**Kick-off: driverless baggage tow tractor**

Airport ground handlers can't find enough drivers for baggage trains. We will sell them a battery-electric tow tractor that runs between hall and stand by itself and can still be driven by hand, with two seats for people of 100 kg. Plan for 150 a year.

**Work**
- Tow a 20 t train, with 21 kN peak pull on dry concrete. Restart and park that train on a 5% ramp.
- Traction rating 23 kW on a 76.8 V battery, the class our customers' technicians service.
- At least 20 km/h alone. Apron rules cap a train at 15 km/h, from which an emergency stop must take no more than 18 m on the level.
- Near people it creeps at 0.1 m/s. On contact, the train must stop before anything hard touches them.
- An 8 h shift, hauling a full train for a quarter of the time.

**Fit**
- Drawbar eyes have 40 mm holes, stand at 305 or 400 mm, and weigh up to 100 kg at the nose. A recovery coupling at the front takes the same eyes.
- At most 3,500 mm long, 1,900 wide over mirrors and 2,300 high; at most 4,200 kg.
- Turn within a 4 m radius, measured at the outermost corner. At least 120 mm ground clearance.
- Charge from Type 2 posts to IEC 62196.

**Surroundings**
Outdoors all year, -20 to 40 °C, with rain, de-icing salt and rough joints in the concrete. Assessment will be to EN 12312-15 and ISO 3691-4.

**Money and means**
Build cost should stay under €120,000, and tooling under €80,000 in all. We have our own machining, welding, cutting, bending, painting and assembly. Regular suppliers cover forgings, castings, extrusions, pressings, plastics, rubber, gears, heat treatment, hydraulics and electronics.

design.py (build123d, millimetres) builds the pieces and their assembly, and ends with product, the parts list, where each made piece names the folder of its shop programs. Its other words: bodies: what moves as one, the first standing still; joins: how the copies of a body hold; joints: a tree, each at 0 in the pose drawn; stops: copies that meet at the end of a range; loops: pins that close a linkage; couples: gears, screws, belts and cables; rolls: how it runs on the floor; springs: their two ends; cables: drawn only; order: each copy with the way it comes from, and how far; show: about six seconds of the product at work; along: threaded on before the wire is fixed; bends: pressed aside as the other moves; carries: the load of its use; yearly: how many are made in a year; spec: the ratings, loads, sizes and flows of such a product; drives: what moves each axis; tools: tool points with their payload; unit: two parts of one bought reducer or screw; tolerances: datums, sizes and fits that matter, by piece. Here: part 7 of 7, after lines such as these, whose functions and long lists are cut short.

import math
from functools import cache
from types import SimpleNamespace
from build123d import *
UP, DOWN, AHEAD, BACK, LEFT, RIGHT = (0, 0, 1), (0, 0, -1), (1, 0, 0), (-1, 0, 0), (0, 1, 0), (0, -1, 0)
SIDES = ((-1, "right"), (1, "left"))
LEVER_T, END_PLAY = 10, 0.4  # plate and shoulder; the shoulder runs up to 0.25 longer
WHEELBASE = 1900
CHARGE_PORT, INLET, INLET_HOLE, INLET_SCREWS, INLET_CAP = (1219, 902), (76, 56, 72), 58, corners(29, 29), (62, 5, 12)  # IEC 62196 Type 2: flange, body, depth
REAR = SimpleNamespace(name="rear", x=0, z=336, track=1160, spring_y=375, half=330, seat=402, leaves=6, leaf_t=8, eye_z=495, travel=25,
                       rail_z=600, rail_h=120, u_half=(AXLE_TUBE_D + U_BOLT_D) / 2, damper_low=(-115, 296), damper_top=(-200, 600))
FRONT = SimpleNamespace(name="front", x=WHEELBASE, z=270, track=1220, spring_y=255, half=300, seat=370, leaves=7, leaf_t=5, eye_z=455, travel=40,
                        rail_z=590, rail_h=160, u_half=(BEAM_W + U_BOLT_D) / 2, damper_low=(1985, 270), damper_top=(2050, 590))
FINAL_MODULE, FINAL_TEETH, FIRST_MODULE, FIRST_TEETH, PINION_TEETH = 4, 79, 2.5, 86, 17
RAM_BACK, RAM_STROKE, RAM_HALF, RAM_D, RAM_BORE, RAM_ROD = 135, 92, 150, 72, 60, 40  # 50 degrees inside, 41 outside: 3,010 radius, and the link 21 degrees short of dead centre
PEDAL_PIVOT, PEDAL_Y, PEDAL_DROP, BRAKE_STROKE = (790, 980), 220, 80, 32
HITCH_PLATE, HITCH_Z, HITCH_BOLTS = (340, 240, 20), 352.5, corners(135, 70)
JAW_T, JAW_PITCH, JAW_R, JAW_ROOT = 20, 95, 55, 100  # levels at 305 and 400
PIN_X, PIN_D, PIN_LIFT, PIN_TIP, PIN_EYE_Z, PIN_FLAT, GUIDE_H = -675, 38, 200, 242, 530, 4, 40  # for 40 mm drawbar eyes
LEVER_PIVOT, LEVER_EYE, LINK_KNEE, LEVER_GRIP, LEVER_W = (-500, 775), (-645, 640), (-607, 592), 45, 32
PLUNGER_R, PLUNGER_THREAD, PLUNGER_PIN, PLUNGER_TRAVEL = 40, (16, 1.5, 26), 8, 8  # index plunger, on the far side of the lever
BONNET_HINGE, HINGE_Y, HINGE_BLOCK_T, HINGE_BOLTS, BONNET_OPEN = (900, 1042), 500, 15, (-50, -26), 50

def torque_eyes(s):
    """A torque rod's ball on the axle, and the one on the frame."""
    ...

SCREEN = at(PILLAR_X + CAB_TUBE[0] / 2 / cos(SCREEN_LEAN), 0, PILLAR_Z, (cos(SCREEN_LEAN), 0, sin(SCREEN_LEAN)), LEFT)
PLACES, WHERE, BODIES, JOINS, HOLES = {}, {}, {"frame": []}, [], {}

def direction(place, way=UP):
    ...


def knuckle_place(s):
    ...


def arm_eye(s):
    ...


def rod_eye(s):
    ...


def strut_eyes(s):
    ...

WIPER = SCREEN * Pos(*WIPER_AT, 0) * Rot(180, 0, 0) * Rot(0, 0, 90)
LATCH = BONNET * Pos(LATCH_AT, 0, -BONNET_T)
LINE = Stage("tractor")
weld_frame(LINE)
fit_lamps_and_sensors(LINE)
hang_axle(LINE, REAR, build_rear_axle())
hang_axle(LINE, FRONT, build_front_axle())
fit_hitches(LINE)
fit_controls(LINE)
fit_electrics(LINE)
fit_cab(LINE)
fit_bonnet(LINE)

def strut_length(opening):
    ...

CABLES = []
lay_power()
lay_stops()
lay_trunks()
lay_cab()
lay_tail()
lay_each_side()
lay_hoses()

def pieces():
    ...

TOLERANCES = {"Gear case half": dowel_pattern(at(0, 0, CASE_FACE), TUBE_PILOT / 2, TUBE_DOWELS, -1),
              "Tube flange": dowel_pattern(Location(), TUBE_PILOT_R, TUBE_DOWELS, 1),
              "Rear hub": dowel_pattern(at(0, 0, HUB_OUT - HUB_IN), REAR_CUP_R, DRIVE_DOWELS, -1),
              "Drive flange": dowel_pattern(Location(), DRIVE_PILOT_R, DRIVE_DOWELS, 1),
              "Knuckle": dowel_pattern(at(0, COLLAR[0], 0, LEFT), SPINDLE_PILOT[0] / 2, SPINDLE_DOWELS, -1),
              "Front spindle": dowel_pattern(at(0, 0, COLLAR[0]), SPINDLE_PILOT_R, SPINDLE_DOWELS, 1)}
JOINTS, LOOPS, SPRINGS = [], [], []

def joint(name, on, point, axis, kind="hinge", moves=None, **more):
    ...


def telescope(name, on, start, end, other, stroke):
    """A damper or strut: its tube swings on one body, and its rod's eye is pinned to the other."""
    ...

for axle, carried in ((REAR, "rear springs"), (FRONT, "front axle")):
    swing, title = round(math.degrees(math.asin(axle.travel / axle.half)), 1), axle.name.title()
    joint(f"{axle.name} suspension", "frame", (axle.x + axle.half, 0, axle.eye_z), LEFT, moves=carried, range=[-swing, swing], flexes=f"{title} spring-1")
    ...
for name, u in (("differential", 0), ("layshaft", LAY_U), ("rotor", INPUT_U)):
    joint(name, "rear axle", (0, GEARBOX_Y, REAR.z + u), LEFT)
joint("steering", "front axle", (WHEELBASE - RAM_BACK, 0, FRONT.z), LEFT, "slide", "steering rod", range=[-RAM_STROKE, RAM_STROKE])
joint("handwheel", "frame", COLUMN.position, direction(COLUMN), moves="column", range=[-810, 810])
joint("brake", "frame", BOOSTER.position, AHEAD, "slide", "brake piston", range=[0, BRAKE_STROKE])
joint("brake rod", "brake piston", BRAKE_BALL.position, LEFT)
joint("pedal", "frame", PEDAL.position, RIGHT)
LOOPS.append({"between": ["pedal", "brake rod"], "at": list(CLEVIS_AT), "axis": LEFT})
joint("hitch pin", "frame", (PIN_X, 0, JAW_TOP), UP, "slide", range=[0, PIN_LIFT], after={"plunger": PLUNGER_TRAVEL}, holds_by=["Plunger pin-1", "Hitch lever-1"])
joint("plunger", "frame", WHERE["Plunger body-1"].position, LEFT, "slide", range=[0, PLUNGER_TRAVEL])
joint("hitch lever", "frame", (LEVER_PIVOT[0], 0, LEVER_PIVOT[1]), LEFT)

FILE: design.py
joint("hitch link", "hitch lever", (LEVER_EYE[0], -PIN_FLAT - LEVER_T / 2, LEVER_EYE[1]), LEFT)
LOOPS.append({"between": ["hitch link", "hitch pin"], "at": [PIN_X, -PIN_FLAT - LEVER_T / 2, PIN_EYE_Z], "axis": LEFT})
joint("bonnet", "frame", (BONNET_HINGE[0], 0, BONNET_HINGE[1]), RIGHT, range=[0, BONNET_OPEN], after={"latch": 90}, holds_by=["Locking strut tube-1", "Locking strut rod-1"])
joint("latch", "bonnet", LATCH.position, direction(LATCH), holds_by=["Bonnet latch-1", "Latch tongue-1"])
joint("charge cap", "frame", WHERE["Charge cap-1"].position, RIGHT, "slide", range=[0, 2 * INLET_CAP[2]], loose=True)
joint("wiper", "frame", WIPER.position, direction(SCREEN), range=[0, 150])
for s, hand in SIDES:
    joint(f"rear {hand} wheel", "rear axle", (0, s * REAR.track / 2, REAR.z), LEFT)
    joint(f"{hand} torque rod", "rear axle", torque_eyes(s)[0], LEFT)
    LOOPS.append({"between": [f"{hand} torque rod", "frame"], "at": list(torque_eyes(s)[1]), "axis": LEFT})
    joint(f"{hand} kingpin", "front axle", knuckle_place(s).position, UP, moves=f"{hand} knuckle")
    joint(f"front {hand} wheel", f"{hand} knuckle", (WHEELBASE, s * FRONT.track / 2, FRONT.z), LEFT)
    joint(f"{hand} link", f"{hand} knuckle", arm_eye(s), UP)
    LOOPS.append({"between": [f"{hand} link", "steering rod"], "at": list(rod_eye(s)), "axis": UP})
    telescope(f"{hand} strut", "bonnet", *strut_eyes(s), "frame", [0, round(strut_length(BONNET_OPEN) - strut_length(0)) + 1])

RATIO = FINAL_TEETH * FIRST_TEETH / PINION_TEETH**2
AXLE_GAIN = RATIO * 0.9  # motor torque to the axle, less the losses

product = {
    "name": "Driverless electric baggage tow tractor",
    "yearly": 150,
    "pieces": pieces(),
    "bodies": BODIES,
    "joins": JOINS,
    "tolerances": TOLERANCES,
    "joints": JOINTS,
    "loops": LOOPS,
    "springs": SPRINGS,
    "bends": [["Cowl seal-1", "Bonnet-1"]],
    "couples": [*({"follows": f"rear {hand} wheel", "drive": "differential", "ratio": 1, "between": [f"Side gear-{k}", "Differential case-1"], "unit": True}
                  for k, (_, hand) in enumerate(SIDES, 1)),
                {"follows": "layshaft", "drive": "differential", "ratio": -FINAL_TEETH / PINION_TEETH, "between": ["Layshaft-1", "Final gear-1"]},
                {"follows": "rotor", "drive": "layshaft", "ratio": -FIRST_TEETH / PINION_TEETH, "between": ["Input shaft-1", "First gear-1"]}],
    "stops": [{"joint": "hitch pin", "at": 0, "between": ["Hitch pin-1", "Pin guide-1"]},
              {"joint": "hitch pin", "at": PIN_LIFT, "between": ["Hitch lever-1", "Screw M8x10-1"]},
              {"joint": "bonnet", "at": 0, "between": ["Bonnet stiffener-4", "Bump stop-5"]},
              {"joint": "bonnet", "at": BONNET_OPEN, "between": ["Gas strut rod-1", "Gas strut tube-1"]}],
    "drives": [{"joint": "differential", "by": ["Motor stator-1", "Motor rotor-1"], "rated": round(106.5 * AXLE_GAIN), "peak": round(380 * AXLE_GAIN), "speed": 1040, "brake": True},
               {"joint": "steering", "by": ["Steering cylinder-1", "Steering rod-1"], "rated": 12500, "peak": 15700, "speed": 55},
               {"joint": "handwheel", "by": ["Steering servo-1", "Servo output-1"], "rated": 12, "peak": 25, "speed": 500},
               {"joint": "brake", "by": ["Brake booster-1", "Brake rod-1"], "rated": 4000, "peak": 5000, "speed": 110},
               {"joint": "wiper", "by": ["Wiper motor-1", "Wiper spindle-1"], "rated": 3, "peak": 8, "speed": 240}],
    "rolls": {"along": AHEAD, "driven_by": "rear right wheel",
              "wheels": [[f"{axle.name} {hand} wheel", f"{axle.name.title()} tyre-{k}"] for axle in (REAR, FRONT) for k, (_, hand) in enumerate(SIDES, 1)]},
    "tools": [{"on": "Hitch jaw-2", "at": [PIN_X, 0, HITCH_Z], "payload_kg": 100}],  # the drawbar's nose weight; the 20 t train is the pull under "loads"
    "carries": [{"on": ["Seat-1"], "newtons": 1000}, {"on": ["Seat-2"], "newtons": 1000}],
    "cables": CABLES,
    "order": LINE.steps,
    "show": [{"move": {"plunger": PLUNGER_TRAVEL, "brake": BRAKE_STROKE}, "seconds": 0.3},
             {"move": {"hitch pin": PIN_LIFT}, "seconds": 0.6},
             {"move": {"hitch pin": 0}, "seconds": 0.6},
             {"move": {"plunger": 0, "brake": 0}, "seconds": 0.3},
             {"move": {"differential": 240}, "seconds": 1.6},
             {"move": {"steering": RAM_STROKE, "handwheel": -810, "wiper": 150}, "seconds": 1.2},
             {"move": {"steering": -RAM_STROKE, "handwheel": 810, "wiper": 0}, "seconds": 1.6},
             {"move": {"steering": 0, "handwheel": 0, "differential": 0}, "seconds": 1.6}],
    "spec": {"grams": 3720000,
             "volts": 76.8, "watts": 23000,
             "loads": [{"on": "Hitch pin-1", "newtons": 21000, "way": BACK, "at": [PIN_X, 0, HITCH_Z - JAW_PITCH / 2]}]}}
